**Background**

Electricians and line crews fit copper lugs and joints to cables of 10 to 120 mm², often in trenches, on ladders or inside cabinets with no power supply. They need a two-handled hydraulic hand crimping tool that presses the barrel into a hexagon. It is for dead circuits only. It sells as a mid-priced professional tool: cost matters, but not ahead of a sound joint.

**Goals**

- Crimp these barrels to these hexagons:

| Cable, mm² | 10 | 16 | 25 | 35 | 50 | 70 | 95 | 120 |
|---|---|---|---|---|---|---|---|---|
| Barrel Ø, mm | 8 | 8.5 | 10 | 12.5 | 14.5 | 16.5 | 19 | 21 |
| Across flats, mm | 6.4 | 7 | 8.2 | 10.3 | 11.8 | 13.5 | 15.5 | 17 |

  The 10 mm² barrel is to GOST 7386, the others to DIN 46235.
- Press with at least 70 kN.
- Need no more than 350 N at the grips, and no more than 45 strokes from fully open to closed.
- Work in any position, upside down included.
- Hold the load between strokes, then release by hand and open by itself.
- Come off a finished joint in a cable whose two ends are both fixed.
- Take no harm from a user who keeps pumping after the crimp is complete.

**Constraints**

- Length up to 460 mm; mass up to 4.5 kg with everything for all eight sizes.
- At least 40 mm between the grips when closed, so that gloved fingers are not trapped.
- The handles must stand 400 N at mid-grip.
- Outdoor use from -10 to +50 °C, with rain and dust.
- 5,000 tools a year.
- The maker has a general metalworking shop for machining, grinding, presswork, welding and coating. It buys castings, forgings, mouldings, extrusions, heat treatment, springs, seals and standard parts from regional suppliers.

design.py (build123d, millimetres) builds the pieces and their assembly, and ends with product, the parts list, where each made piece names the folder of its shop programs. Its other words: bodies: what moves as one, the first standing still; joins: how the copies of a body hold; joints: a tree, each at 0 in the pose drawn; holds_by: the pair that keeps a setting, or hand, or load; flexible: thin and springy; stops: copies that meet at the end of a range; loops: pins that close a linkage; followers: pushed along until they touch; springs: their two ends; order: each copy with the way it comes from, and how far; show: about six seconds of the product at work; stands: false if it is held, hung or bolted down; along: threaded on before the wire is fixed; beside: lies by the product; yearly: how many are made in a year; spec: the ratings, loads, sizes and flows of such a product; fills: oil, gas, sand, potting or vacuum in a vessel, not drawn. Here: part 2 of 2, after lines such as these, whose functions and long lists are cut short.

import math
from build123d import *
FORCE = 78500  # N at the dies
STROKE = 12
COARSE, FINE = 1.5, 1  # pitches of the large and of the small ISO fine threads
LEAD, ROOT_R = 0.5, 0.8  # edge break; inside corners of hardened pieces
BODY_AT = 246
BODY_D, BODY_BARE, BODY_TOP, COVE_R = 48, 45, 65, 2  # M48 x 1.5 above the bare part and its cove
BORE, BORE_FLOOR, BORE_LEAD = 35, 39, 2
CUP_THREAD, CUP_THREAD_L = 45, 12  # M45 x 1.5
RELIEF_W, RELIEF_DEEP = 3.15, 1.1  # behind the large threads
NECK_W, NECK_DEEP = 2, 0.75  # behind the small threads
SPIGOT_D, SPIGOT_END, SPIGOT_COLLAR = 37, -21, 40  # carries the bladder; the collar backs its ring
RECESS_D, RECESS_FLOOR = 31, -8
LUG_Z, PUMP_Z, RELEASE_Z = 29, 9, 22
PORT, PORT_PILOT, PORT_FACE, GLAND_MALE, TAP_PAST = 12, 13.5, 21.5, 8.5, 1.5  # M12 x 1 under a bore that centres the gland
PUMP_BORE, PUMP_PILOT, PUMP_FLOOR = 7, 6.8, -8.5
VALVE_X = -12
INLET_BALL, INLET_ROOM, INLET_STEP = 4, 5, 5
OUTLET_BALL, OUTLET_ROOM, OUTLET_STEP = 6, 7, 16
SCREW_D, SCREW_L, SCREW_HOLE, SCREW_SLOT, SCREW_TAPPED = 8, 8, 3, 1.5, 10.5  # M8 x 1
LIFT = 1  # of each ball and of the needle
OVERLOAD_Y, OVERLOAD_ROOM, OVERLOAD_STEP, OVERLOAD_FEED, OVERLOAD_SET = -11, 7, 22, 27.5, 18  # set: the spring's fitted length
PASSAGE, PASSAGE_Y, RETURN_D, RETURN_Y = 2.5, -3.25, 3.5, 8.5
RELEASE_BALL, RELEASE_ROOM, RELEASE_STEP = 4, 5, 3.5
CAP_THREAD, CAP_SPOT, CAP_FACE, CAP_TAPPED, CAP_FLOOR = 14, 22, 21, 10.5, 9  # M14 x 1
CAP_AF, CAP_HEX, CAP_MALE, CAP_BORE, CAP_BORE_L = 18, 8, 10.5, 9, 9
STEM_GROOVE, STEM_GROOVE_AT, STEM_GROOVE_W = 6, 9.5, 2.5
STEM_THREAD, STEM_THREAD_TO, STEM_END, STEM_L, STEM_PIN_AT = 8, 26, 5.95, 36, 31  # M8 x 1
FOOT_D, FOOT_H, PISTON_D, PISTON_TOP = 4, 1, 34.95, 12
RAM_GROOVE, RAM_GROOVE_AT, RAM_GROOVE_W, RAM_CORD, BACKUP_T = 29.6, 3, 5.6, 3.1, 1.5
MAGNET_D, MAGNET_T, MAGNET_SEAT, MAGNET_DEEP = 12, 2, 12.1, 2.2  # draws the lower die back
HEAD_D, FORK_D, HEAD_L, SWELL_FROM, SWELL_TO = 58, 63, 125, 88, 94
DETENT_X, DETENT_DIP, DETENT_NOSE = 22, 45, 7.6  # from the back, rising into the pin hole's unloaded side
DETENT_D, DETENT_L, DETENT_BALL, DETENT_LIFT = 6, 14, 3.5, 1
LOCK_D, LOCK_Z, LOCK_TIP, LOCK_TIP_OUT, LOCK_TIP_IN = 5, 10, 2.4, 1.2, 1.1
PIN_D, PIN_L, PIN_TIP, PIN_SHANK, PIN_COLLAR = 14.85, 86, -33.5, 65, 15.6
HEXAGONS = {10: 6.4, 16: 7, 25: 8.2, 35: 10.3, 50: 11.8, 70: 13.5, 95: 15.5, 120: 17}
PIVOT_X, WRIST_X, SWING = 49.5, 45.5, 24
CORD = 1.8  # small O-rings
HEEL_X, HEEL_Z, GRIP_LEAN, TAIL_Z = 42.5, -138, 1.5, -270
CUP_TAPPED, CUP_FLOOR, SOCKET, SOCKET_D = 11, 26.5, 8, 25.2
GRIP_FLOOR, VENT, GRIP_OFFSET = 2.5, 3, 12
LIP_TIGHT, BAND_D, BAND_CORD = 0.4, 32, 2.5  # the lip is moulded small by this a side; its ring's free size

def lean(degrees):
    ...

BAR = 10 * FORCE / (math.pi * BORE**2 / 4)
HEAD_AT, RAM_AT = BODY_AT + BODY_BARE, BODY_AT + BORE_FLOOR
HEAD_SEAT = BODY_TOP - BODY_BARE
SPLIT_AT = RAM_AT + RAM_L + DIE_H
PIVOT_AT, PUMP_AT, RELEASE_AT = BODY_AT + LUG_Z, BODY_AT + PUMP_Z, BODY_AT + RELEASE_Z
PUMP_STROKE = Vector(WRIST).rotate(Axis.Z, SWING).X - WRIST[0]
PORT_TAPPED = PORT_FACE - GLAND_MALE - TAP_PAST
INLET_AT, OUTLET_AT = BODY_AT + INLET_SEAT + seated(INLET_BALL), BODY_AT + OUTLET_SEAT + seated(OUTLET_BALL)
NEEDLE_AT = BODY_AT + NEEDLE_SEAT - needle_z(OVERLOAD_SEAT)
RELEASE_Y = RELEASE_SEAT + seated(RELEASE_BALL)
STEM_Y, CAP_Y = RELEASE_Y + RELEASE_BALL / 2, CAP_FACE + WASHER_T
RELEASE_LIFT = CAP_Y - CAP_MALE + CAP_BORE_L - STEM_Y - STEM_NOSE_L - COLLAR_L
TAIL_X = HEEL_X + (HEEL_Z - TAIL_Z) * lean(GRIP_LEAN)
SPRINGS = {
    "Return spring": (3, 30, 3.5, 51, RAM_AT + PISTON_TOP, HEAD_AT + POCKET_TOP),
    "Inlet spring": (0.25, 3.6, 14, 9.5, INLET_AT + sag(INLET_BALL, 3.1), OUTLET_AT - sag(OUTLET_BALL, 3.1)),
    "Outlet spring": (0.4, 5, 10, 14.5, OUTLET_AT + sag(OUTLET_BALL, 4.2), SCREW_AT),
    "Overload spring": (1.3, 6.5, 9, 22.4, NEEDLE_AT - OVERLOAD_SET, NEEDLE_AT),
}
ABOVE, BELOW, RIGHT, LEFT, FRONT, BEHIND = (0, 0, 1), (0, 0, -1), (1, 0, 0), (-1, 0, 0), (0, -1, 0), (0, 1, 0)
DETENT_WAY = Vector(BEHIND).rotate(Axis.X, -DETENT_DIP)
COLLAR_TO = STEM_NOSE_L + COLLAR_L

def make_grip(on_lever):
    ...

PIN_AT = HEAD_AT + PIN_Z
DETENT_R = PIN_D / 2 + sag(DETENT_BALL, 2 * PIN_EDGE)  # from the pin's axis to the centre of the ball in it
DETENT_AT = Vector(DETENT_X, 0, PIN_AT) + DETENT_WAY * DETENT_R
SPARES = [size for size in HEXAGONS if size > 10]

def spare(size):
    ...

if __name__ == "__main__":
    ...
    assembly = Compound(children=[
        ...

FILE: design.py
        Pos(PIVOT_X + TAIL_X - GRIP_OFFSET, 0, PIVOT_AT + TAIL_Z) * Rot(Y=-GRIP_LEAN) * Pos(Z=-GRIP_FLOOR - 2) * make_grip(True),  # Lever grip-1
        *spare(16),  # Die 16
        *spare(25),  # Die 25
        *spare(35),  # Die 35
        *spare(50),  # Die 50
        *spare(70),  # Die 70
        *spare(95),  # Die 95
        *spare(120),  # Die 120
    ])


def made(name, material, finish, *threads):
    piece = {"folder": name.lower().replace(" ", "_"), "material": material, "finish": finish}
    return {name: piece | ({"threads": list(threads)} if threads else {})}


def thread(male, d, pitch, start, end):
    start, end = [p if isinstance(p, tuple) else (0, 0, p) for p in (start, end)]
    return {"male": male, "d": d, "pitch": pitch, "from": start, "to": end}


def slide(name, on, at, axis, travel, **more):
    return {"name": name, "type": "slide", "on": on, "moves": name, "at": at, "axis": axis, "range": [0, travel], **more}


def put(copies, way, travel):
    return {"put": [c if c[0] == "@" or c[-2] == "-" else c + "-1" for c in copies.split(", ")], "from": way, "travel": travel}


ALLOY, FREE, MILD = "alloy steel 42CrMo4", "free-cutting steel 11SMnPb30", "mild steel S235"
BLACK, YELLOW, GREY = "blackened steel", "#f2cc1c paint", "#35353c plastic"
NBR = {"material": "rubber NBR", "finish": "black rubber"}
DETENT, LOCK = "ball plunger M6 x 14, slot, steel, 7 to 14 N", "set screw with brass tip M5 x 5, socket 2.5"
SPARE_DIES = [f"Die {size}-{k}" for size in SPARES for k in (1, 2)]
SUCK = {"move": {"lever": SWING, "inlet": LIFT, "outlet": 0}, "seconds": 0.5}
PUMPING = [move for k in (1, 2, 3) for move in (
    SUCK, {"move": {"lever": 0, "inlet": 0, "outlet": LIFT, "ram": k * STROKE / 3}, "seconds": 0.6})]
RELEASE_TURN = 360 * RELEASE_LIFT / FINE

product = {
    "name": "Hydraulic hand crimping tool, 10 to 120 mm2",
    "yearly": 5000,
    "pieces": {
        **made("Body", ALLOY, BLACK, thread(True, BODY_D, COARSE, BODY_BARE + LEAD + COVE_R, BODY_TOP), thread(True, CUP_THREAD, COARSE, -CUP_THREAD_L, -RELIEF_W),
               thread(False, PORT, FINE, (PORT_FACE, 0, PUMP_Z), (PORT_TAPPED, 0, PUMP_Z)),
               thread(False, SCREW_D, FINE, (0, OVERLOAD_Y, RECESS_FLOOR), (0, OVERLOAD_Y, RECESS_FLOOR + SCREW_TAPPED)),
               thread(False, CAP_THREAD, FINE, (0, CAP_FACE, RELEASE_Z), (0, CAP_TAPPED, RELEASE_Z)),
               thread(False, SCREW_D, FINE, (VALVE_X, 0, BORE_FLOOR), (VALVE_X, 0, BORE_FLOOR - SCREW_TAPPED))),
        **made("Head", ALLOY, BLACK, thread(False, BODY_D, COARSE, 0, HEAD_SEAT - RELIEF_W)),
        **made("Cross pin", ALLOY, BLACK),
        **made("Thrust block", ALLOY, "dark grey phosphated steel"),
        **{name: piece for size in HEXAGONS for name, piece in made(f"Die {size}", "tool steel S7", BLACK).items()},
        **made("Ram", ALLOY, BLACK),
        **{name: piece for spring in SPRINGS for name, piece in made(spring, "spring steel", "oiled spring steel").items()},
        **made("Valve screw", FREE, "steel", thread(True, SCREW_D, FINE, 0, SCREW_L)),
        **made("Overload needle", "bearing steel 100Cr6", "hardened steel"),
        **made("Suction tube", "brass C360", "brass"),
        **made("Pivot lug", "steel C45", BLACK),
        **made("Gland", ALLOY, BLACK, thread(True, PORT, FINE, -GLAND_MALE, -NECK_W)),
        **made("Seal washer", FREE, "steel"),
        **made("Plunger", "bearing steel 100Cr6", BLACK),
        **made("Lever", "structural steel S355", YELLOW),
        **made("Lever pin", ALLOY, BLACK),
        **made("Release cap", FREE, BLACK, thread(True, CAP_THREAD, FINE, -CAP_MALE, -NECK_W), thread(False, STEM_THREAD, FINE, CAP_BORE_L - CAP_MALE, CAP_HEX)),
        **made("Release stem", ALLOY, BLACK, thread(True, STEM_THREAD, FINE, COLLAR_TO + NECK_W, STEM_THREAD_TO)),
        **made("Release knob", FREE, BLACK),
        **made("Bladder", "rubber NBR", "black rubber"),
        **made("Fill plug", FREE, "steel"),
        **made("Handle cup", MILD, YELLOW, thread(False, CUP_THREAD, COARSE, -CUP_TAPPED, 0)),
        **made("Handle tube", MILD, YELLOW),
        **made("Handle grip", "TPE", GREY),
        **made("Lever grip", "TPE", GREY),
        "Lock screw": {"bought": LOCK, "material": "steel, 45H", "finish": BLACK, "grams": 0.35, "threads": [thread(True, LOCK_D, 0.8, LOCK_TIP_OUT, (HEAD_D - BODY_D) / 2)]},
        "Lock tip": {"bought": LOCK, "material": "brass", "finish": "brass", "grams": 0.088},
        "Detent body": {"bought": DETENT, "material": "mild steel", "finish": BLACK, "grams": 2.36, "threads": [thread(True, DETENT_D, 1, -DETENT_L, 0)]},
        "Detent ball": {"bought": DETENT, "material": "hardened steel", "finish": "hardened steel", "grams": 0.175},
        "Magnet": {"bought": f"MAGNET {MAGNET_D}x{MAGNET_T}"},
        "Strainer": {"bought": "rimmed filter disc 4.8 x 0.5, stainless gauze, 100 mesh", "material": "stainless steel 304", "finish": "stainless steel", "grams": 0.03},
        "Inlet ball": {"bought": f"BALL {INLET_BALL}"},
        "Outlet ball": {"bought": f"BALL {OUTLET_BALL}"},
        "Release ball": {"bought": f"BALL {RELEASE_BALL}"},
        "Ram seal": {"bought": f"ORING {RAM_GROOVE}x{RAM_CORD}", **NBR},
        "Plunger seal": {"bought": f"ORING {PUMP_BORE}x{CORD}", **NBR},
        "Stem seal": {"bought": f"ORING {STEM_GROOVE}x{CORD}", **NBR},
        "Bladder ring": {"bought": f"nitrile O-ring {BAND_D} x {BAND_CORD}, drawn stretched over the lip", "grams": 0.65, **NBR},
        "Ram backup ring": {"bought": "scarf-cut backup ring 29.6 x 35 x 1.5, nylon", "material": "PA6", "finish": "white plastic", "grams": 0.4, "flexible": True},
        "Plunger backup ring": {"bought": "scarf-cut backup ring 7 x 10 x 1.5, nylon", "material": "PA6", "finish": "white plastic", "grams": 0.07},
        "Sealing ring": {"bought": "flat sealing ring DIN 7603 14 x 18 x 1.5, copper, for M14", "material": "copper, annealed", "finish": "copper", "grams": 1.3},
        "Knob pin": {"bought": "slotted spring pin ISO 8752 2 x 16, heavy duty, 2.82 kN", "material": "spring steel", "finish": "oiled spring steel", "grams": 0.24, "flexible": True},
        "Lug pin": {"bought": "slotted spring pin ISO 8752 4 x 24, heavy duty, 11.24 kN", "material": "spring steel", "finish": "oiled spring steel", "grams": 1.41, "flexible": True},
        "Stop ring": {"bought": "crescent retaining ring for a shaft of 7, 0.8 thick, groove 5.8 x 0.9", "material": "spring steel", "finish": "oiled spring steel", "grams": 0.14, "flexible": True},
        "Red band": {"bought": "split ring 13.6 x 14.6 x 4, red nylon, moulded to order", "material": "PA6", "finish": "#c8201c plastic", "grams": 0.1, "flexible": True},
        "Circlip": {"bought": "shaft circlip DIN 471 8 x 0.8, groove 7.6 x 0.9", "material": "spring steel", "finish": "blackened spring steel", "grams": 0.235, "flexible": True},
    },
    "bodies": {
        "frame": ["Body-1"],
        "lever": ["Lever-1", "Lever grip-1", "Lever pin-1", "Lever pin-2", "Circlip-1", "Circlip-2", "Circlip-3", "Circlip-4"],  # the pins are free to turn
        "plunger": ["Plunger-1", "Stop ring-1"],
        "ram": ["Ram-1", "Ram seal-1", "Ram backup ring-1", "Magnet-1", "Die 10-1"],
        "upper die": ["Die 10-2", "Thrust block-1"],
        "inlet": ["Inlet ball-1"],
        "outlet": ["Outlet ball-1"],
        "overload": ["Overload needle-1"],
        "knob": ["Release stem-1", "Stem seal-1", "Release knob-1", "Knob pin-1"],
        "release": ["Release ball-1"],
        "cross pin": ["Cross pin-1", "Red band-1"],
        "detent": ["Detent ball-1"],
    },
    "joins": [  # the threads of valve screws and ball plunger also have thread lock
        ["Handle tube-1", "Handle cup-1", "weld"],  # TIG fillet round the collar
        ["Handle grip-1", "Handle tube-1", "press"], ["Lever grip-1", "Lever-1", "press"],
        ["Suction tube-1", "Body-1", "press"], ["Fill plug-1", "Bladder-1", "press"], ["Bladder-1", "Body-1", "snap"],
        ["Knob pin-1", "Release knob-1", "press"], ["Knob pin-1", "Release stem-1", "press"],
        ["Pivot lug-1", "Body-1", "press"], ["Lug pin-1", "Body-1", "press"], ["Lug pin-1", "Pivot lug-1", "press"],
        ["Magnet-1", "Ram-1", "glue"], ["Die 10-1", "Magnet-1", "magnet"], ["Thrust block-1", "Die 10-2", "rests"],
    ],
    "joints": [
        {"name": "lever", "type": "hinge", "on": "frame", "moves": "lever", "at": (PIVOT_X, 0, PIVOT_AT), "axis": FRONT, "range": [0, SWING], "holds_by": "hand"},
        slide("plunger", "frame", (PORT_FACE, 0, PUMP_AT), RIGHT, PUMP_STROKE),
        slide("ram", "frame", (0, 0, RAM_AT), ABOVE, STROKE, holds_by="load", after={"upper die": STROKE}),  # with no dies it runs 2 further, to the head
        slide("upper die", "frame", (0, 0, SPLIT_AT), ABOVE, STROKE, holds_by="hand"),
        slide("inlet", "frame", (VALVE_X, 0, INLET_AT), ABOVE, LIFT, holds_by="load"),  # flow and spring set the lift, not a stop
        slide("outlet", "frame", (VALVE_X, 0, OUTLET_AT), ABOVE, LIFT, holds_by="load"),  # likewise
        slide("overload", "frame", (0, OVERLOAD_Y, NEEDLE_AT), BELOW, LIFT, holds_by="load"),  # likewise
        {"name": "knob", "type": "screw", "on": "frame", "moves": "knob", "at": (0, CAP_Y, RELEASE_AT), "axis": BEHIND, "pitch": FINE, "range": [0, RELEASE_TURN]},
        slide("release", "frame", (0, RELEASE_Y, RELEASE_AT), BEHIND, RELEASE_LIFT, holds_by="load", after={"knob": RELEASE_TURN}),
        slide("cross pin", "frame", (0, 0, PIN_AT), RIGHT, PIN_SHANK, comes_out=True, holds_by=["Detent ball-1", "Cross pin-1"]),
        slide("detent", "frame", tuple(DETENT_AT), tuple(DETENT_WAY), DETENT_NOSE + DETENT_BALL / 2 - DETENT_R),
    ],
    "loops": [{"between": ["plunger", "lever"], "type": "slot", "at": (WRIST_X, 0, PUMP_AT), "axis": BEHIND, "along": ABOVE}],
    "followers": [{"joint": "detent", "between": ["Detent ball-1", "Cross pin-1"], "toward": -1}],
    "stops": [
        {"joint": "lever", "at": 0, "between": ["Plunger-1", "Body-1"]},
        {"joint": "lever", "at": SWING, "between": ["Stop ring-1", "Gland-1"]},
        {"joint": "ram", "at": 0, "between": ["Ram-1", "Body-1"]},
        {"joint": "ram", "at": STROKE, "between": ["Die 10-1", "Die 10-2"]},
        {"joint": "upper die", "at": 0, "between": ["Die 10-2", "Die 10-1"]},
        {"joint": "upper die", "at": STROKE, "between": ["Thrust block-1", "Cross pin-1"]},
        {"joint": "inlet", "at": 0, "between": ["Inlet ball-1", "Body-1"]},
        {"joint": "outlet", "at": 0, "between": ["Outlet ball-1", "Body-1"]},
        {"joint": "overload", "at": 0, "between": ["Overload needle-1", "Body-1"]},
        {"joint": "cross pin", "at": 0, "between": ["Cross pin-1", "Head-1"]},
        {"joint": "knob", "at": 0, "between": ["Release stem-1", "Release ball-1"]},
        {"joint": "knob", "at": RELEASE_TURN, "between": ["Release stem-1", "Release cap-1"]},
        {"joint": "release", "at": 0, "between": ["Release ball-1", "Body-1"]},
    ],
    "springs": [{"copy": f"{name}-1", "from": [lower, (x, y, SPRINGS[name][4])], "to": [upper, (x, y, SPRINGS[name][5])]} for name, lower, upper, x, y in (
        ("Return spring", "ram", "frame", 0, 0), ("Inlet spring", "inlet", "outlet", VALVE_X, 0), ("Outlet spring", "outlet", "frame", VALVE_X, 0),
        ("Overload spring", "frame", "overload", 0, OVERLOAD_Y))],
    "order": [
        put("Body", ABOVE, 0), put("Pivot lug", RIGHT, 20), put("Lug pin", BEHIND, 40),  # a fixture holds the lug's eye square as it is pressed in
        *[put(name, ABOVE, 70) for name in ("Inlet ball", "Inlet spring", "Outlet ball", "Outlet spring", "Valve screw")],
        *[put(name, BELOW, 50) for name in ("Overload needle", "Overload spring", "Valve screw-2", "Strainer", "Suction tube")],
        put("Release ball", BEHIND, 30), put("Sealing ring", BEHIND, 10),
        {"group": "release valve", "steps": [put("Release stem", ABOVE, 0), put("Stem seal", FRONT, 15), put("Release cap", BEHIND, 35)]},
        put("@release valve", BEHIND, 25), put("Release knob", BEHIND, 15), put("Knob pin", RIGHT, 25),
        {"group": "pump", "steps": [put("Plunger", ABOVE, 0), put("Gland", LEFT, 45), put("Stop ring", FRONT, 10)]},
        *[put(name, RIGHT, 50) for name in ("Plunger seal", "Plunger backup ring", "Seal washer", "@pump")],
        {"group": "piston", "steps": [put("Ram", ABOVE, 0), put("Ram backup ring", ABOVE, 55), put("Ram seal", BELOW, 12), put("Magnet", ABOVE, 10)]},
        put("@piston", ABOVE, 35), put("Return spring", ABOVE, 50), put("Head", ABOVE, 55), put("Lock screw, Lock tip", BEHIND, 10),
        put("Bladder", BELOW, 15), put("Bladder ring", BELOW, 165), put("Fill plug", BELOW, 15),  # filled and bled before the plug goes in
        {"group": "handle", "steps": [put("Handle cup", ABOVE, 0), put("Handle tube", BELOW, 15)]},
        put("@handle", BELOW, 180), put("Handle grip", BELOW, 110),
        put("Lever", RIGHT, 35), put("Lever pin-1, Lever pin-2", FRONT, 25),
        put("Circlip-1, Circlip-3", FRONT, 6), put("Circlip-2, Circlip-4", BEHIND, 6),
        put("Lever grip", (lean(GRIP_LEAN), 0, -1), 110),
        *[put(name, ABOVE, 85) for name in ("Die 10-1", "Die 10-2", "Thrust block")],
        {"group": "marked pin", "steps": [put("Cross pin", ABOVE, 0), put("Red band", LEFT, 70)]},
        put("@marked pin", RIGHT, 75), put("Detent body, Detent ball", tuple(DETENT_WAY), 25),
        put(", ".join(SPARE_DIES), ABOVE, 25),
    ],
    "show": [
        {"move": {"upper die": STROKE}, "seconds": 0.5}, *PUMPING,
        SUCK, {"move": {"lever": 0, "inlet": 0, "outlet": LIFT, "overload": LIFT}, "seconds": 0.6},
        {"move": {"outlet": 0, "overload": 0, "knob": RELEASE_TURN, "release": RELEASE_LIFT}, "seconds": 0.6},
        {"move": {"ram": 0}, "seconds": 0.7},
        {"move": {"knob": 0, "release": 0}, "seconds": 0.4},
    ],
    "fills": [{"in": "Bladder-1", "of": "mineral oil", "litres": 0.046}],
    "stands": False,
    "beside": SPARE_DIES,
    "spec": {
        "size": [None, None, 420], "grams": 4000,
        "mates": [[f"Die {size}-1", f"hexagon {across} across flats for {size} mm2 lugs, {'DIN 46235' if size in SPARES else 'GOST 7386'}"] for size, across in HEXAGONS.items()],
        "work": [{"drive": "lever", "by": "arm", "out": "plunger", "travel": PUMP_STROKE, "newtons": FORCE * (PUMP_BORE / BORE) ** 2},
                 {"drive": "ram", "by": "fluid", "out": "ram", "travel": STROKE, "newtons": FORCE, "rated": FORCE}],
        "loads": [{"on": "Cross pin-1", "newtons": FORCE, "way": ABOVE, "at": (0, 0, PIN_AT - PIN_D / 2)}, {"joint": "lever", "newtons": 400}, {"in": "Body-1", "bar": BAR}],
        "flows": [  # only pump and cylinder see this pressure; bladder and return have none
            {"of": "mineral oil", "bar": BAR, "in": (0, 0, BODY_AT + SPIGOT_END), "out": (0, -BORE / 3, RAM_AT + FOOT_H / 2),
             "open": {"inlet": LIFT, "outlet": LIFT}, "shut": {"inlet": 0, "outlet": 0}},
            {"of": "mineral oil", "bar": BAR, "in": (0, PASSAGE_Y, RAM_AT - 2), "out": (0, RETURN_Y, BODY_AT),
             "open": {"knob": RELEASE_TURN, "release": RELEASE_LIFT}, "shut": {"knob": 0, "release": 0}},
            {"of": "mineral oil", "bar": BAR, "in": (0, OVERLOAD_Y, RAM_AT - 2), "out": (0, OVERLOAD_Y, BODY_AT + RECESS_FLOOR - 2),
             "open": {"overload": LIFT}, "shut": {"overload": 0}}],
    },
}
